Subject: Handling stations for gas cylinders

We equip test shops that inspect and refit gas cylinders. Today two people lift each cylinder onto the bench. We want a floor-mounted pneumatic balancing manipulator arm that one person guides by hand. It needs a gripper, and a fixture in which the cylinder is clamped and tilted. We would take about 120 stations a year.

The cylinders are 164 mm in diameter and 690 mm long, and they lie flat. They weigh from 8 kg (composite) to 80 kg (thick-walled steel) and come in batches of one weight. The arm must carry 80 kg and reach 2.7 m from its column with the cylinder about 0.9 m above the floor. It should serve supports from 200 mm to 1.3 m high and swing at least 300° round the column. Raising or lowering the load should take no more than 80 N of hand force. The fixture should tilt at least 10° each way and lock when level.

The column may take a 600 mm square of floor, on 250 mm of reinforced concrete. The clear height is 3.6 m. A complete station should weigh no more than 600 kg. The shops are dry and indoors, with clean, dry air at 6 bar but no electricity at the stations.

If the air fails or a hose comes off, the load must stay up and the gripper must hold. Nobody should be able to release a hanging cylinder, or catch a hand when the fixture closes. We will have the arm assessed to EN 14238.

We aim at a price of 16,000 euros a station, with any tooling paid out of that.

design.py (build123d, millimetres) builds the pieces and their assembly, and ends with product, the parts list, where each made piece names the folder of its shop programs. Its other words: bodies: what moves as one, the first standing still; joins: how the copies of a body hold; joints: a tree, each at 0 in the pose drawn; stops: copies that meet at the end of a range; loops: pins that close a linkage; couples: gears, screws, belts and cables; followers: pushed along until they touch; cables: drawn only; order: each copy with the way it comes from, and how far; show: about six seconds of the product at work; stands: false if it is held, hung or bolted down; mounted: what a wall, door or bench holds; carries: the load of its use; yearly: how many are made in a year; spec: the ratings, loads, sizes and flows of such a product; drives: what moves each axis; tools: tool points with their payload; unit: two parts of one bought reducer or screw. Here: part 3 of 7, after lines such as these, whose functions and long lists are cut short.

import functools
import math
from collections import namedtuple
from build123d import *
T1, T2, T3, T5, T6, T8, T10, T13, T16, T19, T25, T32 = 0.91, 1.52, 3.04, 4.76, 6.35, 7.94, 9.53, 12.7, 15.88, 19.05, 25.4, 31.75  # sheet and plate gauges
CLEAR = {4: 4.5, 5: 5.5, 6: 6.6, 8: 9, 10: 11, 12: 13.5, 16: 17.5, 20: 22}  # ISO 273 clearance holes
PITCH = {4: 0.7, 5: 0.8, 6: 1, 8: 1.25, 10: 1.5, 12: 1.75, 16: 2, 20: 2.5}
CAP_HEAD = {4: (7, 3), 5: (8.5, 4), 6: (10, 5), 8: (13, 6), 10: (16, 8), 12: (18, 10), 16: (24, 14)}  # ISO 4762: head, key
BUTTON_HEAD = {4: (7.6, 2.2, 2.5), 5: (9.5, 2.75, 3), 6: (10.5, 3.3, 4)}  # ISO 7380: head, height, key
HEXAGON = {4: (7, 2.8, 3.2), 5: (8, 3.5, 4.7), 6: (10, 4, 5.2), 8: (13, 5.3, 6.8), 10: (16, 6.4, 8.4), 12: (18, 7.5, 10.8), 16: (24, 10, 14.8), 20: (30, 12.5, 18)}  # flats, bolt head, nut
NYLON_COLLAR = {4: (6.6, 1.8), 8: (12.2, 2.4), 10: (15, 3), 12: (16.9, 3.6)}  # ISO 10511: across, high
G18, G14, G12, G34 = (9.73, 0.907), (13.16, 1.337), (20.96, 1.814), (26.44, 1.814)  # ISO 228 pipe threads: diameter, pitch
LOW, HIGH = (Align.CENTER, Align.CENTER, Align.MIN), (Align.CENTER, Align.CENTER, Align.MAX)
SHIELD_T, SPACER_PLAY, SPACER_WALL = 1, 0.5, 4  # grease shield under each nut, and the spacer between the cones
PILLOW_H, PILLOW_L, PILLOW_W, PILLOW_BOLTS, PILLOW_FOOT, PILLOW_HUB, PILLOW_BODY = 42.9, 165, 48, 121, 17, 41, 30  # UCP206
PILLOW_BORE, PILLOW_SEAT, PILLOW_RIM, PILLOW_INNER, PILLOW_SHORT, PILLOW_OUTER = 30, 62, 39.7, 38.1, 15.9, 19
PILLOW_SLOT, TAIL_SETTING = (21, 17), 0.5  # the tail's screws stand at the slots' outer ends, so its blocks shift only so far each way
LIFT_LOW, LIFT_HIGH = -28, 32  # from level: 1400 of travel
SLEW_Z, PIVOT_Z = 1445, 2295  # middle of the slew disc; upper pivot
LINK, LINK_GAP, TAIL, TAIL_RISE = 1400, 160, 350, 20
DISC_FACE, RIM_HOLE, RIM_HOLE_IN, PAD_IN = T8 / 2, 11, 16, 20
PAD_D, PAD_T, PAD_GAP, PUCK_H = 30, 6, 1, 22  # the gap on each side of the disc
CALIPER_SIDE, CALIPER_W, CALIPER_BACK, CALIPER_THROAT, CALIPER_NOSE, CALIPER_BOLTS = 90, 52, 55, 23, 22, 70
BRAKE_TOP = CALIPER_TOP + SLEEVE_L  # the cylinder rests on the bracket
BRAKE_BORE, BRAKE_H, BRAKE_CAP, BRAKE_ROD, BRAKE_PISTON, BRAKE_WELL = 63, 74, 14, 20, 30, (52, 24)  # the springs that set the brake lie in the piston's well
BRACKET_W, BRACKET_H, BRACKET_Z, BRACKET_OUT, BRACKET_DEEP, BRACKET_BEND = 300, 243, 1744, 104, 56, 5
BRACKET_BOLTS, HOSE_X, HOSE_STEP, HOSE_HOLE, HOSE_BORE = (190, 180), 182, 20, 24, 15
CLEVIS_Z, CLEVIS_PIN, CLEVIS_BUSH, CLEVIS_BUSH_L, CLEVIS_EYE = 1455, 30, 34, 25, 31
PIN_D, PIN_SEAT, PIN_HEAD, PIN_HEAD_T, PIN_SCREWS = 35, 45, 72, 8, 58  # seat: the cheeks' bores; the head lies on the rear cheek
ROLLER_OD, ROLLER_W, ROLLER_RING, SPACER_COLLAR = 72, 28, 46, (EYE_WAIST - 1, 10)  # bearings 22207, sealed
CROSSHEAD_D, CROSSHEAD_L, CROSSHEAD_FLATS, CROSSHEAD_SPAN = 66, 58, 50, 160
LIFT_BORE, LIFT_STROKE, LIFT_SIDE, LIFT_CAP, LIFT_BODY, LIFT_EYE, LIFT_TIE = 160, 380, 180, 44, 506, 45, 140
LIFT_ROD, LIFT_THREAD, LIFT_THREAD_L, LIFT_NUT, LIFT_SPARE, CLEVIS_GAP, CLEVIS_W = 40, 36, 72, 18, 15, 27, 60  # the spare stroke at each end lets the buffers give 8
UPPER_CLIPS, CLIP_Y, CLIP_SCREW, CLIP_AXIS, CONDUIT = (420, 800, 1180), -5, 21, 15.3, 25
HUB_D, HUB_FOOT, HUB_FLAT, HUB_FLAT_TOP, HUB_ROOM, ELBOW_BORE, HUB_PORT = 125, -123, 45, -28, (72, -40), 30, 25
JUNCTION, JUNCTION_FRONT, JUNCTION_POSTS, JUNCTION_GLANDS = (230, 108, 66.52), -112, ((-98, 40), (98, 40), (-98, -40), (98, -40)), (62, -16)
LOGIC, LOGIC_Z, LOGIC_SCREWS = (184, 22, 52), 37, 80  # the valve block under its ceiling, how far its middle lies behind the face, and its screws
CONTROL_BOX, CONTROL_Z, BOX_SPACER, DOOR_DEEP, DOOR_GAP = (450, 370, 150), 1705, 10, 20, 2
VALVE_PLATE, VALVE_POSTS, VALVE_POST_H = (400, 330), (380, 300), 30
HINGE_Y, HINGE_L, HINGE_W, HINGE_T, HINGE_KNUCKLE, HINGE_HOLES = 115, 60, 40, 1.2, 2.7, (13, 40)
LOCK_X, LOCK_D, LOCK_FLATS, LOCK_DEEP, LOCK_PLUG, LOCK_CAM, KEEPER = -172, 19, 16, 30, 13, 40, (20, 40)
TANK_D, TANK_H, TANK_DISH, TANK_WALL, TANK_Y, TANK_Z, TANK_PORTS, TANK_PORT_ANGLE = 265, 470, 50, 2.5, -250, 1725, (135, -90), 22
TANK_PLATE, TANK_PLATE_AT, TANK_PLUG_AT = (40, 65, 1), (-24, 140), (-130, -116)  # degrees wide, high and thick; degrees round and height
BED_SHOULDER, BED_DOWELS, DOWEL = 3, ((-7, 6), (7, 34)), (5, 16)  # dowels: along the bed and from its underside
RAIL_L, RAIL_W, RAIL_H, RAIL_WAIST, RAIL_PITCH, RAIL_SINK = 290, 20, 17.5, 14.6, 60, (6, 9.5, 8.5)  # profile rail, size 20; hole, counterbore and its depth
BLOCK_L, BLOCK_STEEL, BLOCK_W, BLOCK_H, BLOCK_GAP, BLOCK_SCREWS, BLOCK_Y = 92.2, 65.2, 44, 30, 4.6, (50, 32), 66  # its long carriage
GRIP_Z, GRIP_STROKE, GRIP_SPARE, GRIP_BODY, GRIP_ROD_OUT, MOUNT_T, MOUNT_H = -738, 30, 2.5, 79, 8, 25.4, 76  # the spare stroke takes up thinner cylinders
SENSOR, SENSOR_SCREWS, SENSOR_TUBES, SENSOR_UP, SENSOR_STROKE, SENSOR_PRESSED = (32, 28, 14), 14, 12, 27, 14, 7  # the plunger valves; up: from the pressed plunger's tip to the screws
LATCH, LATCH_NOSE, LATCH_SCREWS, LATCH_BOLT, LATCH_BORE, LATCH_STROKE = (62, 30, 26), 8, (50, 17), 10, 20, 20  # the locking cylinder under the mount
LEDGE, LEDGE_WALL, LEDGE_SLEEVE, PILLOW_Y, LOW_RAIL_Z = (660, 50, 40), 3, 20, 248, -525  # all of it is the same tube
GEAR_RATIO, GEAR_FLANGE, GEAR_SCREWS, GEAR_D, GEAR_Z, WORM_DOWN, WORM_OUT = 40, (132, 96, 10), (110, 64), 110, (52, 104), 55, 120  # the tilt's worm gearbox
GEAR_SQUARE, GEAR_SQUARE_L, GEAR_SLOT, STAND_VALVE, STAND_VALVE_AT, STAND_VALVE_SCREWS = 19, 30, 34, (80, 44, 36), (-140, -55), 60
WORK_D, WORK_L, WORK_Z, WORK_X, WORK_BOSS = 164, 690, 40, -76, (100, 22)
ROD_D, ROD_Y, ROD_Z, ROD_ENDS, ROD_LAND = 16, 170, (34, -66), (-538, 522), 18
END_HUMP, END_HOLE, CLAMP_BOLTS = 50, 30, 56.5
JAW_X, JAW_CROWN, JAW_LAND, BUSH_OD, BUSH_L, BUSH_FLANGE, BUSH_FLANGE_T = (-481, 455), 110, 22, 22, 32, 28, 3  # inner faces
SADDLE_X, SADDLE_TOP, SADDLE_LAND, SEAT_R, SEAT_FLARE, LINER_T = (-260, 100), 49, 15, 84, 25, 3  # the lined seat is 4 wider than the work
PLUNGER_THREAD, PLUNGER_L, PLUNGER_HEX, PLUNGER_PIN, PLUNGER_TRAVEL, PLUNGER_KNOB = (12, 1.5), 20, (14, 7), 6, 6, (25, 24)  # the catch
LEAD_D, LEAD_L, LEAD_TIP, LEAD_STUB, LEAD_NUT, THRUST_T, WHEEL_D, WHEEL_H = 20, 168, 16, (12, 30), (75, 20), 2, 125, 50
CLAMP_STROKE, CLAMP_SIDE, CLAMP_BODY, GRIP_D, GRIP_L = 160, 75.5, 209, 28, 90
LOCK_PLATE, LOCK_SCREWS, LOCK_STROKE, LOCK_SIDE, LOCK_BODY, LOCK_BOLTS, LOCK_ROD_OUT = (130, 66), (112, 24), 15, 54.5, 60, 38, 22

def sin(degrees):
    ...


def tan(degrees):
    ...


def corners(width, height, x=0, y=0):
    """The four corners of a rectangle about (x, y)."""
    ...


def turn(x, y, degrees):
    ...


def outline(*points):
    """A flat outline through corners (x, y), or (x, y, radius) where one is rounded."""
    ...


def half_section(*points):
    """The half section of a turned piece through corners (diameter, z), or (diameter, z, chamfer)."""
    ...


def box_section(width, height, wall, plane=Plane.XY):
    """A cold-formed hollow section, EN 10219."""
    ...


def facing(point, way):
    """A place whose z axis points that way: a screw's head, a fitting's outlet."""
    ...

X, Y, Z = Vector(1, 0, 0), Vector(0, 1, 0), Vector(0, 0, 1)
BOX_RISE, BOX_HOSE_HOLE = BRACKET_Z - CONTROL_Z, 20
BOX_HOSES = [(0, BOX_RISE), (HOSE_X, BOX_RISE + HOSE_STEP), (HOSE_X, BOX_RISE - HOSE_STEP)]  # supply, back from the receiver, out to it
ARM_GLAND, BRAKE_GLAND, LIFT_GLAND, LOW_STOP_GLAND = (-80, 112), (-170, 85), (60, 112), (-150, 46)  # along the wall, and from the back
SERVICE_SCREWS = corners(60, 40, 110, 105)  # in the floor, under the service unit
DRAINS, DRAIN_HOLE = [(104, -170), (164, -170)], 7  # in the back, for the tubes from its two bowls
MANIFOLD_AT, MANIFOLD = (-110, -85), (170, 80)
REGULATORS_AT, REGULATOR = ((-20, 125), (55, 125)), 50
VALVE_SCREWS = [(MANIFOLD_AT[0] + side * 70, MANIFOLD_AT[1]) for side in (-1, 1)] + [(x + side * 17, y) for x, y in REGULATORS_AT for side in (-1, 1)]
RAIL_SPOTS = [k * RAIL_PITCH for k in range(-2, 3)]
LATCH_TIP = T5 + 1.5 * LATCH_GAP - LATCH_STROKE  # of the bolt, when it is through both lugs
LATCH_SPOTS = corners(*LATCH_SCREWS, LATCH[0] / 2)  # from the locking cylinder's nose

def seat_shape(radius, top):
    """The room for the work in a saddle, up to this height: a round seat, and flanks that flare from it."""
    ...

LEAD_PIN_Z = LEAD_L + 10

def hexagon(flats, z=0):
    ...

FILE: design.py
@functools.cache
def cap_screw(d, length):
    head, key = CAP_HEAD[d]
    with BuildPart() as screw:
        revolve(half_section((0, -length), (d, -length, 0.5), (d, 0), (head, 0), (head, d, d / 10), (0, d)), Axis.Z)
        extrude(hexagon(key, d), -0.55 * d, mode=Mode.SUBTRACT)
    return screw.part


@functools.cache
def button_screw(d, length):
    head, height, key = BUTTON_HEAD[d]
    with BuildPart() as screw:
        revolve(half_section((0, -length), (d, -length, 0.5), (d, 0), (head, 0), (head, 0.15 * height), (0.75 * head, 0.7 * height), (1.25 * key, height), (0, height)), Axis.Z)
        extrude(hexagon(key, height), -0.6 * height, mode=Mode.SUBTRACT)
    return screw.part


@functools.cache
def hex_bolt(d, length):
    flats, height, _ = HEXAGON[d]
    with BuildPart() as bolt:
        extrude(hexagon(flats), height)
        revolve(half_section((0, -length), (d, -length, 0.6), (d, 0), (0, 0)), Axis.Z)
    return bolt.part


@functools.cache
def set_screw(d, length):
    with BuildPart() as screw:
        revolve(half_section((0, -length), (d, -length, 0.6), (d, 0), (0, 0)), Axis.Z)
        extrude(hexagon(d / 2), -0.5 * d, mode=Mode.SUBTRACT)
    return screw.part


@functools.cache
def hex_nut(d, flats, height):
    with BuildPart() as nut:
        extrude(hexagon(flats), height)
        Hole(d / 2)
    return nut.part


def nut(d):
    return hex_nut(d, HEXAGON[d][0], HEXAGON[d][2])


@functools.cache
def lock_nut(d):
    """With a nylon insert."""
    (across, collar), (flats, _, height) = NYLON_COLLAR[d], HEXAGON[d]
    with BuildPart() as part:
        extrude(hexagon(flats), height)
        revolve(half_section((0, height), (across, height), (across, height + collar, d / 10), (0, height + collar)), Axis.Z)
        Hole(d / 2)
    return part.part


@functools.cache
def ring(bore, outside, height):
    """Washers, shims, plain bushes and sleeves."""
    with BuildPart() as part:
        Cylinder(outside / 2, height, align=LOW)
        Hole(bore / 2)
    return part.part


@functools.cache
def spring_pin(d, length):
    """ISO 8752, as it sits in its hole; free, it is 0.5 larger."""
    with BuildPart() as part:
        revolve(half_section((0.6 * d, 0), (d, 0, d / 10), (d, length, d / 10), (0.6 * d, length)), Axis.Z)
        Box(0.12 * d, d, length, align=(Align.CENTER, Align.MAX, Align.MIN), mode=Mode.SUBTRACT)
    return part.part


def anchor_stud(d, length):
    with BuildPart() as stud:
        revolve(half_section((0, 0), (d, 0, 0.6 * PITCH[d]), (d, -length), (0, -length)), Axis.Z)
    return stud.part


PAN_D, PAN_H, PAN_EDGE = 6.6, 2.9, 1.1


def make_tapping_screw():
    with BuildPart() as screw:
        revolve(half_section((0, -9.5), (0.7, -9.5), (3.5, -6.7), (3.5, 0), (PAN_D, 0), (PAN_D, PAN_H, PAN_EDGE), (0, PAN_H)), Axis.Z)
        with Locations((0, 0, PAN_H), Location((0, 0, PAN_H), (0, 0, 90))):
            Box(3.6, 0.9, 3, mode=Mode.SUBTRACT)
    return screw.part


@functools.cache
def standoff_post(d, length):
    with BuildPart() as post:
        extrude(hexagon(HEXAGON[d][0]), length)
        with Locations((0, 0, 0), (0, 0, length)):
            Hole(d / 2, 12)
    return post.part


def roller_cones(bearing):
    """Where a taper bearing's cones meet, the distance from there to a roller's middle, and the roller's lean."""
    mean = (bearing.bore + bearing.od) / 4
    lean = bearing.angle / (1 + bearing.roller / 2 / mean)
    return bearing.width - 0.53 * bearing.cone - mean / tan(lean), mean / sin(lean), lean


@functools.cache
def taper_cup(bearing):
    """Its back lies on z = 0."""
    apex = roller_cones(bearing)[0]
    race = [(0.1 + 2 * (z - apex) * tan(bearing.angle), z) for z in (bearing.cup, 0)]
    with BuildPart() as cup:
        revolve(half_section((bearing.od, 0, 1), (bearing.od, bearing.cup), *race), Axis.Z)
    return cup.part


@functools.cache
def taper_cone(bearing):
    """The inner ring with its rollers, placed as it lies in the cup."""
    apex, far, lean = roller_cones(bearing)
    half, long, back = bearing.angle - lean, 0.68 * bearing.cone, bearing.width
    low, high = back - 0.87 * bearing.cone, back - 0.19 * bearing.cone
    d_low, d_high = (0.3 + 2 * (z - apex) * tan(lean - half) for z in (low, high))
    with BuildPart() as cone:
        revolve(half_section((bearing.bore, back - bearing.cone), (d_low + 0.24 * bearing.roller, back - bearing.cone), (d_low + 0.24 * bearing.roller, low), (d_low, low), (d_high, high),
                             (d_high + 0.7 * bearing.roller, high), (d_high + 0.7 * bearing.roller, back), (bearing.bore, back, 1)), Axis.Z)
        with Locations(*[Rot(0, 0, 360 * k / bearing.count) * Pos(0, 0, apex) * Rot(0, lean, 0) * Pos(0, 0, far) for k in range(bearing.count)]):
            Cone((far - long / 2) * tan(half), (far + long / 2) * tan(half), long)
    return cone.part


def lip_seal(bearing):
    """DIN 3760, type A: its air side lies on z = 0."""
    d, od, w = bearing.shoulder, bearing.od, bearing.seal
    with BuildPart() as seal:
        revolve(half_section((d + 0.45 * w, 0), (od, 0, 0.5), (od, w, 0.5), (od - 4, w), (od - 4, 0.28 * w), (d + 0.6 * w, 0.28 * w), (d + 0.7 * w, 0.9 * w), (d + 0.4 * w, 0.95 * w), (d, 0.72 * w), (d + 0.4 * w, 0.28 * w)), Axis.Z)
    return seal.part


def grease_shield(bearing):
    return ring(bearing.bore + 0.2, bearing.od - 2, SHIELD_T)


@functools.cache
def slotted_nut(bearing):
    """A slotted nut with a locking insert."""
    _, outside, height = bearing.nut
    with BuildPart() as part:
        revolve(half_section((bearing.bore, 0), (outside, 0, 1), (outside, height, 1), (bearing.bore, height)), Axis.Z)
        with PolarLocations(outside / 2, 4):
            Box(6, 7, 3 * height, mode=Mode.SUBTRACT)
    return part.part


def make_roller_outer():
    """The outer ring with its two seals."""
    rim, lip, race = ROLLER_OD - 9, ROLLER_RING + 0.1, ROLLER_OD - 7.96
    with BuildPart() as part:
        revolve(half_section((ROLLER_OD, 0, 1), (ROLLER_OD, ROLLER_W, 1), (rim, ROLLER_W), (rim, ROLLER_W - 1), (lip, ROLLER_W - 1), (lip, ROLLER_W - 3.98), (race, ROLLER_W - 3.98, 4),
                             (race, 3.98, 4), (lip, 3.98), (lip, 1), (rim, 1), (rim, 0)), Axis.Z)
    return part.part


def make_roller_inner():
    """The inner ring with its two rows of rollers."""
    rows = ROLLER_OD - 8
    with BuildPart() as part:
        revolve(half_section((PIN_D, 0, 1), (ROLLER_RING, 0), (ROLLER_RING, 4), (rows, 4, 4), (rows, ROLLER_W - 4, 4), (ROLLER_RING, ROLLER_W - 4), (ROLLER_RING, ROLLER_W), (PIN_D, ROLLER_W, 1)), Axis.Z)
    return part.part


def make_pillow_housing():
    """About the shaft, which lies along y."""
    with BuildPart() as housing:
        with BuildSketch(Plane.XY.offset(-PILLOW_H)):
            RectangleRounded(PILLOW_L, PILLOW_W, 0.3 * PILLOW_W)
        extrude(amount=PILLOW_FOOT)
        fillet(housing.edges().group_by(Axis.Z)[-1], 2)
        with BuildSketch(Plane.XZ):
            Circle(PILLOW_HUB)
            Polygon((-1.06 * PILLOW_HUB, PILLOW_FOOT / 2 - PILLOW_H), (1.06 * PILLOW_HUB, PILLOW_FOOT / 2 - PILLOW_H), (PILLOW_HUB, 0), (-PILLOW_HUB, 0), align=None)
        extrude(amount=PILLOW_BODY / 2, both=True)
        with Locations(Rot(0, 40, 0)):  # the grease nipple
            Cylinder(3.5, PILLOW_HUB + 3, align=LOW)
            Cylinder(2.2, PILLOW_HUB + 7, align=LOW)
        Sphere(PILLOW_SEAT / 2 + 0.02, mode=Mode.SUBTRACT)
        with BuildSketch(Plane.XY.offset(-PILLOW_H)):
            with Locations((-PILLOW_BOLTS / 2, 0), (PILLOW_BOLTS / 2, 0)):
                SlotOverall(*PILLOW_SLOT)
        extrude(amount=PILLOW_FOOT, mode=Mode.SUBTRACT)
    return housing.part


def make_pillow_outer():
    with BuildPart() as part:
        Sphere(PILLOW_SEAT / 2)
        Cylinder(PILLOW_SEAT, PILLOW_OUTER, mode=Mode.INTERSECT)
        Hole(PILLOW_RIM / 2 + 0.05)
    return part.part


GRUBS = [facing((*turn(PILLOW_BORE / 2 + 4.99, 0, angle), PILLOW_INNER - PILLOW_SHORT - 4), (*turn(1, 0, angle), 0)) for angle in (30, 150)]


def make_pillow_inner():
    """Its long end, with the two grub screws, is at +z."""
    end = PILLOW_INNER - PILLOW_SHORT
    with BuildPart() as part:
        revolve(half_section((PILLOW_BORE, -PILLOW_SHORT, 0.6), (PILLOW_RIM, -PILLOW_SHORT, 0.6), (PILLOW_RIM, end, 0.6), (PILLOW_BORE, end, 0.6)), Axis.Z)
        with Locations(*GRUBS):
            Hole(6 / 2, 8)
    return part.part


# The lift cylinder stands on its clevis pin at the origin.
LIFT_TOP = LIFT_EYE + LIFT_BODY
LIFT_PORTS = (LIFT_EYE + LIFT_CAP / 2, LIFT_TOP - LIFT_CAP / 2)


def crosshead_at(angle):
    """From the clevis pin, with the links at this angle."""
    x, z = turn(-TAIL, TAIL_RISE, angle)
    return x + TAIL, z + PIVOT_Z - CLEVIS_Z


def cylinder_length(angle):
    return math.hypot(*crosshead_at(angle))


def make_lift_barrel():
    with BuildPart() as body:
        for z in (LIFT_EYE, LIFT_TOP - LIFT_CAP):
            with BuildSketch(Plane.XY.offset(z)):
                RectangleRounded(LIFT_SIDE, LIFT_SIDE, 20)
            extrude(amount=LIFT_CAP)
        with Locations((0, 0, LIFT_EYE)):
            Cylinder(LIFT_BORE / 2 + 5, LIFT_BODY, align=LOW)
            Cylinder(27, LIFT_BODY + 12, align=LOW)  # rod guide
            with GridLocations(LIFT_TIE, LIFT_TIE, 2, 2):
                Cylinder(8, LIFT_BODY, align=LOW)
        with BuildSketch(Plane.XZ):  # rear clevis
            Circle(CLEVIS_EYE)
            Polygon((-CLEVIS_EYE, 0), (CLEVIS_EYE, 0), (50, LIFT_EYE), (-50, LIFT_EYE), align=None)
            Circle(CLEVIS_PIN / 2, mode=Mode.SUBTRACT)
        extrude(amount=CLEVIS_W / 2, both=True)
        Box(LIFT_SIDE, CLEVIS_GAP, 2 * LIFT_EYE, mode=Mode.SUBTRACT)
        with Locations((0, 0, LIFT_EYE + LIFT_CAP)):
            Cylinder(LIFT_BORE / 2, LIFT_BODY - 2 * LIFT_CAP, align=LOW, mode=Mode.SUBTRACT)
            Cylinder(LIFT_ROD / 2 + 0.1, 2 * LIFT_BODY, align=LOW, mode=Mode.SUBTRACT)
        with Locations(*[facing((0, LIFT_SIDE / 2, z), Y) for z in LIFT_PORTS]):
            Hole(G34[0] / 2, 18)
    return body.part


LIFT_PISTON = LIFT_BODY - 2 * LIFT_CAP - LIFT_STROKE

LIFT_ROD_L = cylinder_length(LIFT_HIGH) - LIFT_SPARE - LIFT_EYE - LIFT_CAP  # from the crosshead's axis to the piston's underside
LIFT_SHOULDER = -CROSSHEAD_FLATS / 2 - 2  # the crosshead is set on the thread, and the nut locks it


def make_lift_rod():
    """About the crosshead's axis."""
    shoulder, piston = LIFT_SHOULDER, LIFT_PISTON - LIFT_ROD_L
    with BuildPart() as rod:
        revolve(half_section((0, -LIFT_ROD_L), (LIFT_BORE - 0.2, -LIFT_ROD_L), (LIFT_BORE - 0.2, piston), (LIFT_ROD, piston), (LIFT_ROD, shoulder), (LIFT_THREAD, shoulder),
                             (LIFT_THREAD, shoulder + LIFT_THREAD_L, 1.5), (0, shoulder + LIFT_THREAD_L)), Axis.Z)
    return rod.part


def make_clevis_pin():
    d, groove = CLEVIS_PIN - 0.04, -CLEVIS_W - 0.2
    with BuildPart() as part:
        revolve(half_section((0, groove - 6), (d, groove - 6, 1), (d, groove - 1.6), (28.6, groove - 1.6), (28.6, groove), (d, groove), (d, 0), (40, 0), (40, 6, 1), (0, 6)), Axis.Z)
    return part.part


def make_circlip():
    with BuildPart() as clip:
        with BuildSketch():
            Circle(18.5)
            Circle(14.3, mode=Mode.SUBTRACT)
            Rectangle(4, 40, align=(Align.CENTER, Align.MIN), mode=Mode.SUBTRACT)
        extrude(amount=1.5)
    return clip.part


BOOSTER_OUT, FUSE_H = 78, 40  # from the cylinder's port to the middle of the booster; the rise fuse's height
LOWERING_SEAT, LOWERING_BODY = facing((0, 23, 28), Y), (24, 24, 44)  # between the speed fuse and the blocking valve
LOWERING_FEED, LOWERING_PILOT = (0, 38, BOOSTER_OUT), (0, -LOWERING_BODY[1] / 2 - 8, 34)  # the two ends of its pilot tube


def make_lift_valve():
    """Speed fuse, blocking valve and pilot-operated regulator, nippled into the cylinder's rod side."""
    with BuildPart() as valve:
        Cylinder(G34[0] / 2, 14, align=HIGH)
        extrude(hexagon(36), 12)
        Cylinder(19, BOOSTER_OUT, align=LOW)
        with Locations((0, 0, BOOSTER_OUT)):
            Box(66, 60, 66)
            with Locations(facing((0, 0, 0), -Y)):
                Cylinder(31, 48, align=LOW)  # diaphragm cover
            with Locations(facing((33, 0, 0), X)):
                Cylinder(17, 22, align=LOW)  # the conduit's socket
                with Locations((0, 0, 22)):
                    Hole(CONDUIT / 2 + 0.2, 15)
        with Locations(LOWERING_SEAT):
            Cylinder(9, 12, align=HIGH)
            Hole(G18[0] / 2, 8)
        add_sockets([facing(LOWERING_FEED, Y)], 4)
    return valve.part


def make_lowering_valve():
    """Piloted, it lets the cylinder's air out through the throttle in its end."""
    with BuildPart() as valve:
        Cylinder(G18[0] / 2, 6, align=HIGH)
        Box(*LOWERING_BODY, align=LOW)
        with Locations((0, 0, LOWERING_BODY[2])):
            Hole(G18[0] / 2, 8)
        add_sockets([facing(LOWERING_PILOT, -Y)], 4)
    return valve.part


def make_rise_fuse():
    """In the cylinder's cap side, under the silencer."""
    with BuildPart() as fuse:
        Cylinder(G34[0] / 2, 14, align=HIGH)
        extrude(hexagon(36), FUSE_H)
        with Locations((0, 0, FUSE_H)):
            Hole(G34[0] / 2, 16)
        Hole(19 / 2)
    return fuse.part


@functools.cache
def silencer(thread):
    with BuildPart() as part:
        Cylinder(thread[0] / 2, 0.5 * thread[0], align=HIGH)
        extrude(hexagon(round(1.2 * thread[0])), 5)
        with Locations((0, 0, 5)):
            Cone(0.5 * thread[0], 0.35 * thread[0], thread[0], align=LOW)
    return part.part


BRAKE_PORT = (0, -CALIPER_SIDE / 2, BRAKE_CAP / 2)  # under the piston: air releases the brake
BRAKE_ROOM = BRAKE_H - BRAKE_CAP  # the piston rests against the top cap


def make_brake_barrel():
    with BuildPart() as body:
        for z in (0, BRAKE_ROOM):
            with BuildSketch(Plane.XY.offset(z)):
                RectangleRounded(CALIPER_SIDE, CALIPER_SIDE, 8)
            extrude(amount=BRAKE_CAP)
        Cylinder(BRAKE_BORE / 2 + 3.5, BRAKE_H, align=LOW)
        with Locations((0, 0, BRAKE_CAP)):
            Cylinder(BRAKE_BORE / 2, BRAKE_ROOM - BRAKE_CAP, align=LOW, mode=Mode.SUBTRACT)
        Hole(BRAKE_ROD / 2 + 0.1, BRAKE_CAP + 1)
        with Locations(*corners(CALIPER_BOLTS, CALIPER_BOLTS)):
            Hole(CLEAR[8] / 2)
        with Locations(facing(BRAKE_PORT, -Y)):
            Hole(G18[0] / 2, 8)
    return body.part


PUCK_TOP = DISC_FACE + PAD_GAP + PUCK_H


def make_brake_piston():
    """As its air lifts it; the springs in its well push it out."""
    end, low, (well, deep) = PUCK_TOP - BRAKE_TOP, BRAKE_ROOM - BRAKE_PISTON, BRAKE_WELL
    with BuildPart() as rod:
        revolve(half_section((8, end), (BRAKE_ROD, end, 0.5), (BRAKE_ROD, low), (BRAKE_BORE - 0.2, low), (BRAKE_BORE - 0.2, BRAKE_ROOM), (well, BRAKE_ROOM), (well, BRAKE_ROOM - deep),
                             (0, BRAKE_ROOM - deep), (0, end + 14), (8, end + 14)), Axis.Z)
    return rod.part


@functools.cache
def brake_pad(height):
    """Friction lining on a steel back with an M8 stud, which points to -z."""
    with BuildPart() as pad:
        revolve(half_section((0, -10), (8, -10, 0.6), (8, 0), (PAD_D, 0), (PAD_D, height, 0.8), (0, height)), Axis.Z)
    return pad.part


Compact = namedtuple("Compact", "bore stroke side length bolts screw rod thread cap")
CLAMP_CYLINDER = Compact(63, CLAMP_STROKE, CLAMP_SIDE, CLAMP_BODY, CLAMP_BOLTS, 8, 20, 10, 18)
LOCK_CYLINDER = Compact(40, LOCK_STROKE, LOCK_SIDE, LOCK_BODY, LOCK_BOLTS, 5, 12, 8, 16)
GRIP_CYLINDER = Compact(63, GRIP_STROKE, CLAMP_SIDE, GRIP_BODY, CLAMP_BOLTS, 6, 16, 10, 18)


def compact_ports(size):
    return [(0, size.side / 2, z) for z in (-size.cap / 2, size.cap / 2 - size.length)]


def compact_barrel(size, through):
    """ISO 21287: its front face lies on z = 0 and its ports face +y."""
    with BuildPart() as body:
        with BuildSketch():
            RectangleRounded(size.side, size.side, 0.1 * size.side)
            with Locations((size.side / 2, 0), (-size.side / 2, 0)):
                Rectangle(5, 5.2, mode=Mode.SUBTRACT)  # sensor grooves
        extrude(amount=-size.length)
        with Locations((0, 0, -size.cap)):
            Cylinder(size.bore / 2, size.length - 2 * size.cap, align=HIGH, mode=Mode.SUBTRACT)
        Hole(size.rod / 2 + 0.1, size.cap + 1)
        with Locations(*corners(size.bolts, size.bolts)):
            Hole(CLEAR[size.screw] / 2) if through else Hole(size.screw / 2, 2 * size.screw)
        with Locations(*[facing(port, Y) for port in compact_ports(size)]):
            Hole(G18[0] / 2, 7.5)
    return body.part


def compact_rod(size, end, out):
    """The rod ends at z = end when the piston has gone so far out."""
    back, front, deep = size.cap - size.length + out, -size.cap - size.stroke + out, 2 * size.thread
    with BuildPart() as rod:
        revolve(half_section((0, back), (size.bore - 0.2, back), (size.bore - 0.2, front), (size.rod, front), (size.rod, end, 0.5), (size.thread, end), (size.thread, end - deep), (0, end - deep)), Axis.Z)
    return rod.part


Elbow = namedtuple("Elbow", "thread stud tube flats height reach")
SMALL_ELBOW, LARGE_ELBOW, FITTING_H = Elbow(G18, 6, 6, 13, 14, 21), Elbow(G12, 9, 12, 24, 19, 30), 19


@functools.cache
def push_in_elbow(size):
    """Its tube goes in from +x."""
    with BuildPart() as elbow:
        Cylinder(size.thread[0] / 2, size.stud, align=HIGH)
        extrude(hexagon(size.flats), 5)
        Cylinder(size.tube / 2 + 3, size.height + size.tube / 2 + 4, align=LOW)
        with Locations(facing((size.reach, 0, size.height), X)):
            Cylinder(size.tube / 2 + 2.5, size.reach, align=HIGH)
            Hole(size.tube / 2 + 0.1, 14)
            Cylinder(0.375 * size.tube, size.reach, align=HIGH, mode=Mode.SUBTRACT)
        with Locations((0, 0, -size.stud)):
            Cylinder(0.42 * size.tube, size.stud + size.height + size.tube / 2, align=LOW, mode=Mode.SUBTRACT)
    return elbow.part


def make_throttle_elbow():
    """A push-in elbow with a needle that meters the air that leaves the cylinder."""
    with BuildPart() as elbow:
        add(push_in_elbow(SMALL_ELBOW))
        top = elbow.part.bounding_box().max.Z
        extrude(hexagon(9, top), 3)  # lock nut
        revolve(half_section((0, top), (4, top), (4, top + 6), (9, top + 6), (9, top + 11, 1), (0, top + 11)), Axis.Z)
    return elbow.part


def make_push_in_fitting():
    with BuildPart() as fitting:
        revolve(half_section((0, -6), (G18[0], -6), (G18[0], 0), (11.8, 0), (11.8, FITTING_H, 1), (0, FITTING_H)), Axis.Z)
        extrude(hexagon(13), 5)
        Hole(4.5 / 2)
        with Locations((0, 0, FITTING_H)):
            Hole(6 / 2 + 0.1, 17)
    return fitting.part


def make_air_inlet():
    with BuildPart() as plug:
        revolve(half_section((12.2, -14), (G12[0], -14), (G12[0], 0), (18, 0), (18, 20), (12, 20), (12, 27), (10, 28), (10, 32), (12, 33), (11, 42), (8, 42), (8, 0), (12.2, 0)), Axis.Z)
        extrude(hexagon(24), 9)
        Hole(4)
    return plug.part


Gland = namedtuple("Gland", "thread flats height bore")
GLAND_20, GLAND_25, GLAND_32 = Gland(20, 24, 28, 13), Gland(25, 30, 30, 19), Gland(32, 36, 34, 25)
GLAND_THREAD, GLAND_NUT, BEND_RISE, BEND_REACH = 9, 4, 24, 45


@functools.cache
def conduit_gland(size):
    with BuildPart() as gland:
        extrude(hexagon(size.flats), 7)
        revolve(half_section((0, -GLAND_THREAD), (size.thread, -GLAND_THREAD), (size.thread, 0), (size.flats - 3, 0), (size.flats - 3, size.height, 2), (0, size.height)), Axis.Z)
        Hole(size.bore / 2 + 0.2)
    return gland.part


@functools.cache
def conduit_bend(size):
    """A right-angled gland: the conduit goes in from +x."""
    with BuildPart() as gland:
        Cylinder(size.thread / 2, GLAND_THREAD, align=HIGH)
        extrude(hexagon(size.flats), 6)
        Cylinder(size.flats / 2 - 1, BEND_RISE + size.flats / 2, align=LOW)
        fillet(gland.edges().sort_by(Axis.Z)[-1], 3)
        with Locations(facing((BEND_REACH, 0, BEND_RISE), X)):
            Cylinder(size.flats / 2 - 2, BEND_REACH, align=HIGH)
            Hole(size.bore / 2 + 0.2, BEND_REACH - 4)
        with Locations((0, 0, -GLAND_THREAD)):
            Hole(size.bore / 2 - 1, GLAND_THREAD + BEND_RISE)
    return gland.part


def gland_nut(size):
    return hex_nut(size.thread, size.flats, GLAND_NUT)


@functools.cache
def grommet(bore, hole, wall):
    """Its smaller lip lies under z = 0."""
    with BuildPart() as part:
        revolve(half_section((bore, -2), (hole + 2, -2, 1), (hole + 2, 0), (hole, 0), (hole, wall), (hole + 5, wall), (hole + 5, wall + 2, 0.8), (bore, wall + 2)), Axis.Z)
    return part.part


def make_hub_plug():
    """Shuts the room through which the tubes are fed into the forearm."""
    d = HUB_ROOM[0] + 0.08
    with BuildPart() as plug:
        revolve(half_section((0, -3), (d + 8, -3, 1), (d + 8, 0), (d, 0), (d, 14, 1), (d - 5, 14), (d - 5, 0), (0, 0)), Axis.Z)
    return plug.part


def make_conduit_clip():
    """A P-clip: the conduit runs along x, and the screw is at +y."""
    with BuildPart() as clip:
        with BuildSketch(Plane.YZ):
            with Locations((0, CLIP_AXIS)):
                Circle(CLIP_AXIS - 0.3)
            Rectangle(CLIP_SCREW + 7.5, 2, align=(Align.MIN, Align.MIN))
            with Locations((0, CLIP_AXIS)):
                Circle(CONDUIT / 2 + 0.2, mode=Mode.SUBTRACT)
        extrude(amount=7.5, both=True)
        with Locations((0, CLIP_SCREW)):
            Hole(2.7, 3)
    return clip.part


TEE_PORT = (22, -16, CLIP_AXIS + 14)


def make_conduit_tee():
    """A clip with an outlet for one of the tubes in the conduit."""
    with BuildPart() as tee:
        add(make_conduit_clip())
        with Locations((0, TEE_PORT[1] + 1, TEE_PORT[2] - 2)):
            Box(15, 14, 16)
        with Locations(facing(TEE_PORT, X)):
            Cylinder(6, TEE_PORT[0], align=HIGH)
            Hole(3.1, 12)
        with Locations(facing((0, 0, CLIP_AXIS), X)):
            Hole(CONDUIT / 2 + 0.2)
    return tee.part


TANK_FOOT = -TANK_Y - BRACKET_OUT
TANK_FEET = corners(*BRACKET_BOLTS, 0, BRACKET_Z - TANK_Z)
TANK_BOSS, RELIEF_Y = 8, -85
TANK_INLETS = [Rot(0, 0, TANK_PORT_ANGLE) * facing((0, -TANK_D / 2 - TANK_BOSS, z), -Y) for z in TANK_PORTS]
TANK_PLUG = Rot(0, 0, TANK_PLUG_AT[0]) * facing((TANK_D / 2 + TANK_BOSS, 0, TANK_PLUG_AT[1]), X)


def make_tank():
    """A certified 23 litre receiver with two strap feet, which face +y."""
    straight, legs = TANK_H / 2 - TANK_DISH, BRACKET_BOLTS[0] + 40

    def shell(inset):
        with BuildSketch(Plane.XZ) as sketch:
            Rectangle(TANK_D - 2 * inset, 2 * straight)
            with Locations((0, straight), (0, -straight)):
                Ellipse(TANK_D / 2 - inset, TANK_DISH - inset)
            split(bisect_by=Plane.YZ)
        return sketch.sketch

    with BuildPart() as tank:
        revolve(shell(0), Axis.Z)
        with Locations((0, 0, straight - 6), (0, 0, 6 - straight)):
            Cylinder(TANK_D / 2 + 1, 6)  # girth welds
        for z in {z for _, z in TANK_FEET}:
            with BuildSketch(Plane.XY.offset(z)):
                with Locations((0, 55)):
                    Rectangle(legs, TANK_FOOT - 55, align=(Align.CENTER, Align.MIN))
                    Rectangle(legs - 10, TANK_FOOT - 55 - 8, align=(Align.CENTER, Align.MIN), mode=Mode.SUBTRACT)
            extrude(amount=18, both=True)
        plugs = [facing((0, 0, -TANK_H / 2 - TANK_BOSS), -Z), facing((0, RELIEF_Y, TANK_H / 2), Z), facing((0, 0, TANK_H / 2 + TANK_BOSS), Z)]
        with Locations(*TANK_INLETS, TANK_PLUG):
            Cylinder(15, 20, align=HIGH)
        with Locations(*plugs):
            Cylinder(11, 24, align=HIGH)
        revolve(shell(TANK_WALL), Axis.Z, mode=Mode.SUBTRACT)
        with Locations(*TANK_INLETS, TANK_PLUG):
            Hole(G12[0] / 2, 20)
        with Locations(*plugs):
            Hole(G14[0] / 2, 24)
        with Locations(*[facing((x, TANK_FOOT, z), Y) for x, z in TANK_FEET]):
            Hole(8 / 2, 9)
    return tank.part


def make_tank_plate():
    """The receiver's data plate, on its film of adhesive."""
    angle, height, t = TANK_PLATE
    with BuildPart() as plate:
        Cylinder(TANK_D / 2 + t, height, arc_size=angle, align=(None, None, None))
        Hole(TANK_D / 2 + 0.05)
    return plate.part


def make_screw_plug():
    with BuildPart() as plug:
        revolve(half_section((0, -12), (G12[0], -12, 1), (G12[0], 0), (26, 0), (26, 4, 0.5), (0, 4)), Axis.Z)
        extrude(hexagon(19, 4), 9)
    return plug.part


def make_drain_valve():
    with BuildPart() as valve:
        Cylinder(G14[0] / 2, 8, align=HIGH)
        extrude(hexagon(18), 26)
        Cylinder(5, 36, align=LOW)
        with Locations(facing((0, 0, 14), -Y)):
            Cylinder(3.5, 16, align=LOW)
        with Locations((-14, -17, 14)):
            Box(40, 4, 10)  # lever
    return valve.part


def make_relief_valve():
    with BuildPart() as valve:
        revolve(half_section((0, -8), (G14[0], -8), (G14[0], 0), (15, 0), (15, 40, 2), (5, 40), (5, 62), (9, 62), (9, 68, 1), (0, 68)), Axis.Z)
        extrude(hexagon(17), 9)
    return valve.part


def make_tank_gauge():
    with BuildPart() as gauge:
        revolve(half_section((0, -8), (G14[0], -8), (G14[0], 0), (14, 0), (14, 8), (50, 8, 2), (50, 30, 1), (45, 30), (45, 28), (0, 28)), Axis.Z)
        extrude(hexagon(14), 8)
        with Locations((0, 0, 28)):
            Box(2, 18, 1, align=(Align.CENTER, Align.MIN, Align.MIN))  # pointer
    return gauge.part


def add_sockets(places, tube):
    """Push-in sockets on the valve that is being built."""
    with Locations(*places):
        Cylinder(tube / 2 + 3, 12, align=HIGH)
        Hole(tube / 2 + 0.1, 10)


# The valves in the control box are drawn in the box's own coordinates
VALVE_FLOOR = T2 + VALVE_POST_H + T2
HOSE_Z, TUBE_Z = 70, 112
SERVICE, SERVICE_AT, BOWL = (130, 56, 66), (134, BOX_HOSES[2][1], 105), (48, 85)  # 80 is free under the bowls, to draw them off
SERVICE_IN, SERVICE_OUT = (SERVICE_AT[0] - SERVICE[0] / 2 - 8, BOX_RISE - 5, 95), (*BOX_HOSES[2], SERVICE_AT[2] - SERVICE[2] / 2 - 8)
BOWL_END = SERVICE_AT[1] - SERVICE[1] / 2 - BOWL[1]


def make_service_unit():
    """Lockable shut-off valve, filter-regulator, mist separator and check valve in one block, on a post behind its bowls."""
    floor, (middle, y, z) = T2 - CONTROL_BOX[1] / 2, SERVICE_AT
    with BuildPart() as unit:
        with Locations(SERVICE_AT):
            Box(*SERVICE)
        with Locations(*[facing((x, BOWL_END, z), Y) for x, _ in DRAINS]):
            Cylinder(BOWL[0] / 2, BOWL[1], align=LOW)
        add_sockets([facing((x, BOWL_END - 8, z), -Y) for x, _ in DRAINS], 4)  # automatic drains
        with Locations(*[(x, y, z + SERVICE[2] / 2) for x, _ in DRAINS]):
            Cylinder(19, 22, align=LOW)  # shut-off knob and gauge
        with Locations((middle - 14, floor, z)):
            Box(100, 8, 62, align=(Align.CENTER, Align.MIN, Align.CENTER))
        with Locations((middle, floor, z - 28)):
            Box(30, y - floor, 6, align=(Align.CENTER, Align.MIN, Align.CENTER))
        with Locations(*[facing((x, floor, z), -Y) for x, z in SERVICE_SCREWS]):
            Hole(5 / 2, 8)
        add_sockets([facing(SERVICE_IN, -X), facing(SERVICE_OUT, -Z)], 12)
    return unit.part


MANIFOLD_TOP = MANIFOLD_AT[1] + MANIFOLD[1] / 2 + 8
PILOT_Z = 46
PILOT_PORTS = [(x, PILOT_Z) for x in (-80, -65, -50, -35)]  # to and from the two regulators
ARM_PORTS = [(ARM_GLAND[0] + x, tube) for x, tube in ((-42, 4), (-28, 4), (-14, 4), (0, 6), (13, 4), (25, 4))]  # lower signal, set-down signal, slew brake pilot, supply, load pilot, run pilot
FEED_X, LIFT_PORT, LIFT_PILOT, LIFT_SENSE, LIFT_LOWER = -125, (-38, TUBE_Z), (-38, TUBE_Z - 18), (-38, TUBE_Z - 31), (-52, TUBE_Z - 24)
LOW_STOP_PORTS = [(LOW_STOP_GLAND[0] + side * SENSOR_TUBES / 2, LOW_STOP_GLAND[1]) for side in (-1, 1)]


def make_manifold():
    """Six air-piloted valves on one base: pressure monitor, run valve, load selector, build-up valve with its ramp throttle, set-down valve and slew brake valve."""
    length, width = MANIFOLD
    with BuildPart() as block:
        with Locations((*MANIFOLD_AT, VALVE_FLOOR)):
            Box(length, width, 90, align=LOW)
            with Locations((0, 0, 90)):
                with GridLocations(28, 0, 6, 1):
                    Box(26, width + 24, 20, align=LOW)
        with Locations(*[(x, y, VALVE_FLOOR) for x, y in VALVE_SCREWS[:2]]):
            Hole(5 / 2, 12)
        add_sockets([facing((FEED_X, MANIFOLD_TOP, HOSE_Z), Y), facing((LIFT_PORT[0], MANIFOLD_TOP, LIFT_PORT[1]), Y)], 12)
        add_sockets([facing((x, MANIFOLD_TOP, z), Y) for x, z in [*PILOT_PORTS, LIFT_PILOT]] + [facing((BRAKE_GLAND[0], MANIFOLD_TOP - width - 16, BRAKE_GLAND[1]), -Y)], 6)
        add_sockets([facing((x, MANIFOLD_TOP, z), Y) for x, z in (LIFT_SENSE, LIFT_LOWER, *LOW_STOP_PORTS)], 4)
        for x, tube in ARM_PORTS:
            add_sockets([facing((x, MANIFOLD_TOP, ARM_GLAND[1]), Y)], tube)
    return block.part


REGULATOR_PORTS = [(x, -REGULATOR / 2 - 8, PILOT_Z - VALVE_FLOOR) for x in (-10, 10)]


def make_regulator():
    with BuildPart() as body:
        Box(REGULATOR, REGULATOR, 55, align=LOW)
        revolve(half_section((0, 55), (44, 55), (44, 62), (28, 80), (10, 80), (10, 88), (34, 88, 2), (34, 104, 2), (0, 104)), Axis.Z)  # bonnet and knob
        with Locations((17, 0), (-17, 0)):
            Hole(5 / 2, 12)
        add_sockets([facing(port, -Y) for port in REGULATOR_PORTS], 6)
    return body.part


def hinge_leaf(knuckles):
    """A butt hinge's leaf lies on z = 0 toward +x; its knuckles are centred at these y."""
    with BuildPart() as leaf:
        with Locations((3, 0, 0)):
            Box(HINGE_W / 2 - 3, HINGE_L, HINGE_T, align=(Align.MIN, Align.CENTER, Align.MIN))
        with Locations(*[(0, y, 0) for y in knuckles]):
            Box(4, HINGE_L / 3 - 0.4, HINGE_T, align=(Align.MIN, Align.CENTER, Align.MIN))
            with Locations(facing((0, 0, HINGE_KNUCKLE), Y)):
                Cylinder(HINGE_KNUCKLE, HINGE_L / 3 - 0.4)
        with Locations(facing((0, 0, HINGE_KNUCKLE), Y)):
            Cylinder(1.5, HINGE_L - 0.4) if len(knuckles) > 1 else Hole(1.55)
        with Locations(*[(HINGE_HOLES[0], side * HINGE_HOLES[1] / 2) for side in (-1, 1)]):
            Hole(2)
    return leaf.part


CAM_Z, CAM_T, CAM_SQUARE = -LOCK_DEEP - 0.2, 2, 7


def make_lock_barrel():
    with BuildPart() as barrel:
        Cylinder(LOCK_D / 2, LOCK_DEEP, align=HIGH)
        Box(LOCK_D, LOCK_FLATS, 2 * LOCK_DEEP, mode=Mode.INTERSECT)
        revolve(half_section((0, 0), (23, 0), (23, 2.5, 1), (0, 2.5)), Axis.Z)
        Hole(LOCK_PLUG / 2 + 0.05)
    return barrel.part


def make_lock_plug():
    with BuildPart() as plug:
        with Locations((0, 0, 2.5)):
            Cylinder(LOCK_PLUG / 2, 2.5 - CAM_Z, align=HIGH)
            Box(2.3, 7.8, 32, mode=Mode.SUBTRACT)  # keyway
        with Locations(facing((0, 0, CAM_Z - CAM_T), -Z)):
            Box(CAM_SQUARE, CAM_SQUARE, CAM_T, align=HIGH)
            Hole(5 / 2, 10)
    return plug.part


def make_lock_cam():
    with BuildPart() as cam:
        with BuildSketch():
            add(outline((-8, -8, 7), (LOCK_CAM, -8, 3), (LOCK_CAM, 8, 3), (-8, 8, 7)))
            Rectangle(CAM_SQUARE + 0.1, CAM_SQUARE + 0.1, mode=Mode.SUBTRACT)
        extrude(amount=-CAM_T)
    return cam.part


# The valve block in the junction box is drawn in that box's coordinates. Its sockets face down, with 75 of room under them; the box is tubed before it goes on its shelf.
ARM_TUBES = (6, 4, 6, 4, 6, 4, 4, 4)  # swivel brake, slew brake pilot, supply, load pilot, elbow brake, run pilot, set-down signal, lower signal
TOOL_TUBES = (6, 6, 4, 4)  # shut, open, to the part valve, back from the shut valve
LOGIC_TOP = JUNCTION[1] / 2 - T2
LOGIC_MOUTH = LOGIC_TOP - LOGIC[1] - 8
END_SOCKETS = [(side, k, tube, (side * (84 - 14 * k), LOGIC_MOUTH, LOGIC_Z + 18)) for side, tubes in ((-1, ARM_TUBES), (1, TOOL_TUBES)) for k, tube in enumerate(tubes)]
HAND_SOCKETS = [(side, k, 4, (side * JUNCTION_GLANDS[0] + x, LOGIC_MOUTH, LOGIC_Z + z))
                for side in (-1, 1) for k, (x, z) in enumerate([(x, -9) for x in (18, 6, -6, -18)] + [(x, 4) for x in (-18, -6, 6, 18)])]
LOGIC_SEATS = [facing((side * LOGIC_SCREWS / 2, LOGIC_TOP, LOGIC_Z), Y) for side in (-1, 1)]


def make_logic_block():
    """Two-hand, AND, OR and memory elements, with the gripper's valve."""
    with BuildPart() as block:
        with Locations((0, LOGIC_TOP, LOGIC_Z)):
            Box(*LOGIC, align=(Align.CENTER, Align.MAX, Align.CENTER))
        for size in (4, 6):
            add_sockets([facing(spot, -Y) for _, _, tube, spot in END_SOCKETS + HAND_SOCKETS if tube == size], size)
        with Locations(*LOGIC_SEATS):
            Hole(5 / 2, 12)
    return block.part


VALVE_BARREL = 28


@functools.cache
def panel_valve(kind):
    """A 3/2 air valve for a 22 mm panel hole, with a plain or shrouded push button, a latching mushroom or a selector bar."""
    heads = {"button": [(35, 0), (35, 8, 1), (27, 8), (27, 11, 1), (0, 11)], "stop": [(30, 0), (30, 10), (20, 10), (20, 17), (42, 17), (42, 29, 5), (0, 29)], "selector": [(28, 0), (28, 4, 1), (0, 4)],
             "shrouded": [(40, 0), (40, 20, 1), (35, 20), (35, 8), (27, 8), (27, 11, 1), (0, 11)]}
    with BuildPart() as valve:
        revolve(half_section((0, -VALVE_BARREL), (22, -VALVE_BARREL), (22, 0), *heads[kind]), Axis.Z)
        if kind == "selector":
            with BuildSketch(Plane.XY.offset(4)):
                SlotOverall(54, 11)
            extrude(amount=12)
        with Locations((-5, 0, -VALVE_BARREL), (5, 0, -VALVE_BARREL)):
            Hole(2.1, 10)
    return valve.part


CHECK_BLOCK, CHECK_PORTS = (46, 84, 20), [(-24, 35 - 14 * k, -10) for k in range(6)]  # four to the cylinders, two in


def make_check_block():
    """A check valve in the closing line, which only the opening line lifts: the jaws keep their squeeze if the supply fails."""
    width, height, depth = CHECK_BLOCK
    with BuildPart() as block:
        with Locations((-14, 0, 0)):
            Box(width, height, depth, align=LOW)
        with Locations((0, 15), (0, -15)):
            Hole(CLEAR[5] / 2)
        add_sockets([facing(port, -Z) for port in CHECK_PORTS], 6)
        with Locations(facing((-24, 0, depth / 2), Y)):
            Cylinder(7, height + 24)  # throttle screws
        with Locations((-24, 18, depth), (-24, -18, depth)):
            Cylinder(7, 8, align=LOW)
    return block.part


SENSOR_PORTS = [(side * SENSOR_TUBES / 2, SENSOR[1] / 2 + 8, SENSOR[2] / 2) for side in (-1, 1)]
SENSOR_PLUNGER = (6, 29)


@functools.cache
def plunger_valve():
    """About its two screws; its plunger points to -y."""
    with BuildPart() as valve:
        Box(*SENSOR, align=LOW)
        with Locations(facing((0, -SENSOR_UP, SENSOR[2] / 2), -Y)):
            Hole(SENSOR_PLUNGER[0] / 2 + 0.05, SENSOR_PLUNGER[1] + SENSOR_STROKE - SENSOR_PRESSED)
        with Locations((SENSOR_SCREWS / 2, 0), (-SENSOR_SCREWS / 2, 0)):
            Hole(CLEAR[5] / 2)
        add_sockets([facing(port, Y) for port in SENSOR_PORTS], 4)
    return valve.part


@functools.cache
def valve_plunger():
    d, length = SENSOR_PLUNGER
    with BuildPart() as plunger:
        revolve(half_section((0, 0), (d, 0, 1), (d, length), (0, length)), Axis.Z)
    return plunger.part


LATCH_CHAMBER, LATCH_PISTON = (11, 40), 20  # from the nose, and length
LATCH_PORTS = [(42, side * 21, 24) for side in (-1, 1)]  # out to the jaws' cylinders, and in


def make_latch_barrel():
    """About its bolt, from its nose. A spring shoots the bolt; the opening air draws it, and only then finds the way on to the jaws."""
    length, width, height = LATCH
    with BuildPart() as body:
        Box(*LATCH, align=(Align.MIN, Align.CENTER, Align.CENTER))
        with Locations((LATCH_PORTS[0][0], 0, height / 2)):
            Box(16, 58, 11, align=HIGH)  # the sockets stand on each side of the mount
        add_sockets([Pos(port) for port in LATCH_PORTS], 6)
        with Locations(facing((LATCH_CHAMBER[0], 0, 0), X)):
            Cylinder(LATCH_BORE / 2, LATCH_CHAMBER[1], align=LOW, mode=Mode.SUBTRACT)
            Cylinder(LATCH_BOLT / 2 + 0.03, LATCH_CHAMBER[0], align=HIGH, mode=Mode.SUBTRACT)
        with Locations(*LATCH_SPOTS):
            Hole(CLEAR[4] / 2)
    return body.part


def make_latch_bolt():
    """Along z from its tip, with its piston."""
    front = LATCH_NOSE + LATCH_CHAMBER[0] - LATCH_TIP
    with BuildPart() as bolt:
        revolve(half_section((0, 0), (LATCH_BOLT, 0, 1), (LATCH_BOLT, front), (LATCH_BORE - 0.2, front), (LATCH_BORE - 0.2, front + LATCH_PISTON), (0, front + LATCH_PISTON)), Axis.Z)
    return bolt.part


def make_dowel():
    d, length = DOWEL
    with BuildPart() as pin:
        revolve(half_section((0, 0), (d, 0, 0.5), (d, length, 0.5), (0, length)), Axis.Z)
    return pin.part


def rail_section(play):
    w, n, h = RAIL_W / 2 + play, RAIL_WAIST / 2 + play, RAIL_H
    half = [(w, -play), (w, 0.45 * h), (n, 0.58 * h), (n, 0.68 * h), (w, 0.8 * h), (w, 0.95 * h + play), (w - 0.05 * h, h + play)]
    with BuildSketch(Plane.YZ) as sketch:
        add(outline(*[(side * y, z) for side in (1, -1) for y, z in half[::side]]))
    return sketch.sketch


def make_grip_rail():
    hole, head, sink = RAIL_SINK
    with BuildPart() as rail:
        extrude(rail_section(0), RAIL_L / 2, both=True)
        with Locations(*[(x, 0, RAIL_H) for x in RAIL_SPOTS]):
            CounterBoreHole(hole / 2, head / 2, sink)
    return rail.part


def make_grip_block():
    """A rail's carriage; the rail's underside is z = 0."""
    with BuildPart() as block:
        with Locations((0, 0, BLOCK_GAP)):
            Box(BLOCK_STEEL, BLOCK_W, BLOCK_H - BLOCK_GAP, align=LOW)
            Box(BLOCK_L, BLOCK_W - 1.4, BLOCK_H - BLOCK_GAP - 1.3, align=LOW)  # end caps
        extrude(rail_section(0.05), BLOCK_L, both=True, mode=Mode.SUBTRACT)
        with Locations(*[(x, y, BLOCK_H) for x, y in corners(*BLOCK_SCREWS)]):
            Hole(5 / 2, 6)
    return block.part


def make_ledge_plug():
    width, height = (size - 2 * LEDGE_WALL + 0.08 for size in LEDGE[1:])
    with BuildPart() as plug:
        with BuildSketch():
            RectangleRounded(*LEDGE[1:], 2 * LEDGE_WALL)
        extrude(amount=3)
        extrude(box_section(width, height, LEDGE_WALL / 2 + 0.02), -12)
    return plug.part


WORM_Z, WORM_D, WORM_L, GEAR_HUB = sum(GEAR_Z) / 2, 18, 40, 36


def make_tilt_gearbox():
    """Its flange lies on z = 0; the worm lies along x under the wheel."""
    low, high = GEAR_Z
    with BuildPart() as case:
        with BuildSketch():
            RectangleRounded(*GEAR_FLANGE[:2], 10)
            with Locations(*corners(*GEAR_SCREWS)):
                Circle(CLEAR[8] / 2, mode=Mode.SUBTRACT)
        extrude(amount=GEAR_FLANGE[2])
        revolve(half_section((0, 0), (60, 0), (60, low), (GEAR_D, low, 4), (GEAR_D, high, 4), (0, high)), Axis.Z)
        with Locations(facing((0, -WORM_DOWN, WORM_Z), X)):
            Cylinder(20, 90)
            Cylinder(WORM_D / 2 + 0.5, WORM_L + 0.2, mode=Mode.SUBTRACT)
            with Locations((0, 0, -WORM_L)):
                Cylinder(LEAD_STUB[0] / 2 + 0.03, WORM_OUT, align=LOW, mode=Mode.SUBTRACT)
        Cylinder(GEAR_HUB / 2 + 0.05, high - 4, align=LOW, mode=Mode.SUBTRACT)
        with Locations((0, 0, WORM_Z)):
            Cylinder(WORM_DOWN - WORM_D / 2, 20.2, mode=Mode.SUBTRACT)
    return case.part


def make_tilt_gear():
    with BuildPart() as wheel:
        with Locations((0, 0, 2)):
            Cylinder(GEAR_HUB / 2, GEAR_Z[1] - 7, align=LOW)
            Box(GEAR_SQUARE + 0.1, GEAR_SQUARE + 0.1, GEAR_SQUARE_L + 3, align=LOW, mode=Mode.SUBTRACT)
        with Locations((0, 0, WORM_Z)):
            Cylinder(WORM_DOWN - WORM_D / 2 - 0.3, 20)
    return wheel.part


def make_tilt_worm():
    """Along z; its end takes the same handwheel as the lead screw."""
    stub, length = LEAD_STUB
    with BuildPart() as worm:
        Cylinder(WORM_D / 2, WORM_L)
        with Locations((0, 0, 1 - WORM_L)):
            Cylinder((stub - 0.03) / 2, WORM_L - 1 + WORM_OUT + length, align=LOW)
        with Locations(facing((0, 0, WORM_OUT + LEAD_PIN_Z - LEAD_L), X)):
            Hole(4 / 2)
    return worm.part


STAND_PORTS = [(x, -STAND_VALVE[1] / 2 - 8, 24) for x in (-21, -7, 7, 21)]  # lock (two), clamp (two)
STAND_SIGNALS = [(11 * (k - 2.5), -STAND_VALVE[1] / 2 - 8, 8) for k in range(6)]  # to and from the three buttons


def make_stand_valve():
    """The lock's lever valve, and the clamp's direction lever, two-hand block, closed-centre valve and dump valve, with a coupling plug for the shop's air."""
    length, height, depth = STAND_VALVE
    with BuildPart() as valve:
        Box(*STAND_VALVE, align=LOW)
        with Locations(*[facing((x, height / 2, depth / 2), Y) for x in (-18, 18)]):
            Cylinder(11, 8, align=LOW)
            Cylinder(4, 40, align=LOW)  # levers
        with Locations(facing((-length / 2, 0, depth / 2), -X)):
            Cylinder(6, 30, align=LOW)
            with Locations((0, 0, 30)):
                Hole(3.5, 30)
        with Locations((STAND_VALVE_SCREWS / 2, 0), (-STAND_VALVE_SCREWS / 2, 0)):
            Hole(CLEAR[5] / 2)
        add_sockets([facing(port, -Y) for port in STAND_PORTS], 6)
        add_sockets([facing(port, -Y) for port in STAND_SIGNALS], 4)
    return valve.part


def make_saddle_liner():
    with BuildPart() as liner:
        with BuildSketch():
            add(seat_shape(SEAT_R + LINER_T, SADDLE_TOP - LINER_T))
            add(seat_shape(SEAT_R, SADDLE_TOP), mode=Mode.SUBTRACT)
        extrude(amount=T19)
    return liner.part


def make_catch_body():
    """An index plunger: its hexagon stands on z = 0."""
    with BuildPart() as body:
        revolve(half_section((0, -PLUNGER_L), (PLUNGER_THREAD[0], -PLUNGER_L, 0.9), (PLUNGER_THREAD[0], 0), (0, 0)), Axis.Z)
        extrude(hexagon(PLUNGER_HEX[0]), PLUNGER_HEX[1])
        Hole(PLUNGER_PIN / 2 + 0.03)
    return body.part


def make_catch_pin():
    tip, low, (d, height) = -PLUNGER_L - PLUNGER_TRAVEL + 0.3, PLUNGER_HEX[1], PLUNGER_KNOB
    with BuildPart() as pin:
        with BuildSketch(Plane.XZ):
            add(outline((0, tip), (PLUNGER_PIN / 2, tip, 0.5), (PLUNGER_PIN / 2, low), (0.3 * d, low), (0.3 * d, low + 0.4 * height, 4), (d / 2, low + 0.6 * height, 2), (d / 2, low + height, 6), (0, low + height)))
        revolve(axis=Axis.Z)
    return pin.part

@functools.cache
def star_knob(stud):
    """DIN 6336, 40 across, with an M8 stud."""
    with BuildPart() as knob:
        with BuildSketch(Plane.XY.offset(13)) as star:
            Circle(20)
            with PolarLocations(22.4, 7):
                Circle(6, mode=Mode.SUBTRACT)
            fillet(star.vertices(), 2.4)
        extrude(amount=13)
        with Locations((0, 0, -10)):
            Sphere(36, mode=Mode.INTERSECT)  # domed top
        revolve(half_section((0, -stud), (8, -stud, 0.6), (8, 0), (14, 0), (14, 13), (0, 13)), Axis.Z)
    return knob.part


WELD_NUT_H = 6.5


def make_weld_nut():
    with BuildPart() as part:
        Box(14, 14, WELD_NUT_H, align=LOW)
        Hole(8 / 2)
    return part.part


def make_grip():
    with BuildPart() as grip:
        revolve(half_section((0, -30), (8, -30, 0.6), (8, 0), (GRIP_D - 4, 0), (GRIP_D, 8), (GRIP_D, GRIP_L), (0, GRIP_L)), Axis.Z)
        fillet(grip.edges().filter_by(GeomType.CIRCLE).sort_by(Axis.Z)[-1], 4)
    return grip.part


def make_handwheel():
    with BuildPart() as wheel:
        with BuildSketch(Plane.XZ):
            add(outline((0, LEAD_STUB[1] + 2), (LEAD_STUB[0] / 2, LEAD_STUB[1] + 2), (LEAD_STUB[0] / 2, 0), (16, 0), (16, 18, 2), (WHEEL_D / 2, 18, 10), (WHEEL_D / 2, WHEEL_H, 18), (0, WHEEL_H + 10)))
        revolve(axis=Axis.Z)
        with Locations(facing((0, 0, LEAD_PIN_Z - LEAD_L), X)):
            Hole(4 / 2)
    return wheel.part


def make_jaw_bush():
    bore, outside, end = ROD_D + 0.08, BUSH_OD + 0.05, BUSH_FLANGE_T - BUSH_L
    with BuildPart() as bush:
        revolve(half_section((bore, end, 0.4), (outside, end, 0.4), (outside, 0), (BUSH_FLANGE, 0), (BUSH_FLANGE, BUSH_FLANGE_T, 0.4), (bore, BUSH_FLANGE_T, 0.4)), Axis.Z)
    return bush.part


def make_gas_cylinder():
    """The work: a composite cylinder with a boss at each end."""
    (boss, neck), half = WORK_BOSS, WORK_L / 2
    with BuildPart() as bottle:
        with BuildSketch(Plane.XZ):
            add(outline((0, -half), (boss / 2 - 8, -half), (boss / 2, 11 - half), (WORK_D / 2, 26 - half, 30), (WORK_D / 2, half - neck - 14, 45), (boss / 2, half - neck), (boss / 2, half), (0, half)))
            add(outline((0, 40 - half), (WORK_D / 2 - 8, 40 - half, 30), (WORK_D / 2 - 8, half - 56, 30), (0, half - 56)), mode=Mode.SUBTRACT)
        revolve(axis=Axis.Z)
    return bottle.part


# ================================================================ where things lie
HERE, FLIP = Location(), Rot(180, 0, 0)
FORWARD, BACKWARD = Rot(90, 0, 0), Rot(0, 0, 180) * Rot(90, 0, 0)  # stand a plate up: its y is up, and its z points to -y or to +y
LEFTWARD, RIGHTWARD = Rot(0, 0, -90) * FORWARD, Rot(0, 0, 90) * FORWARD  # likewise, with its z to -x or to +x
SIDES = (-1, 1)
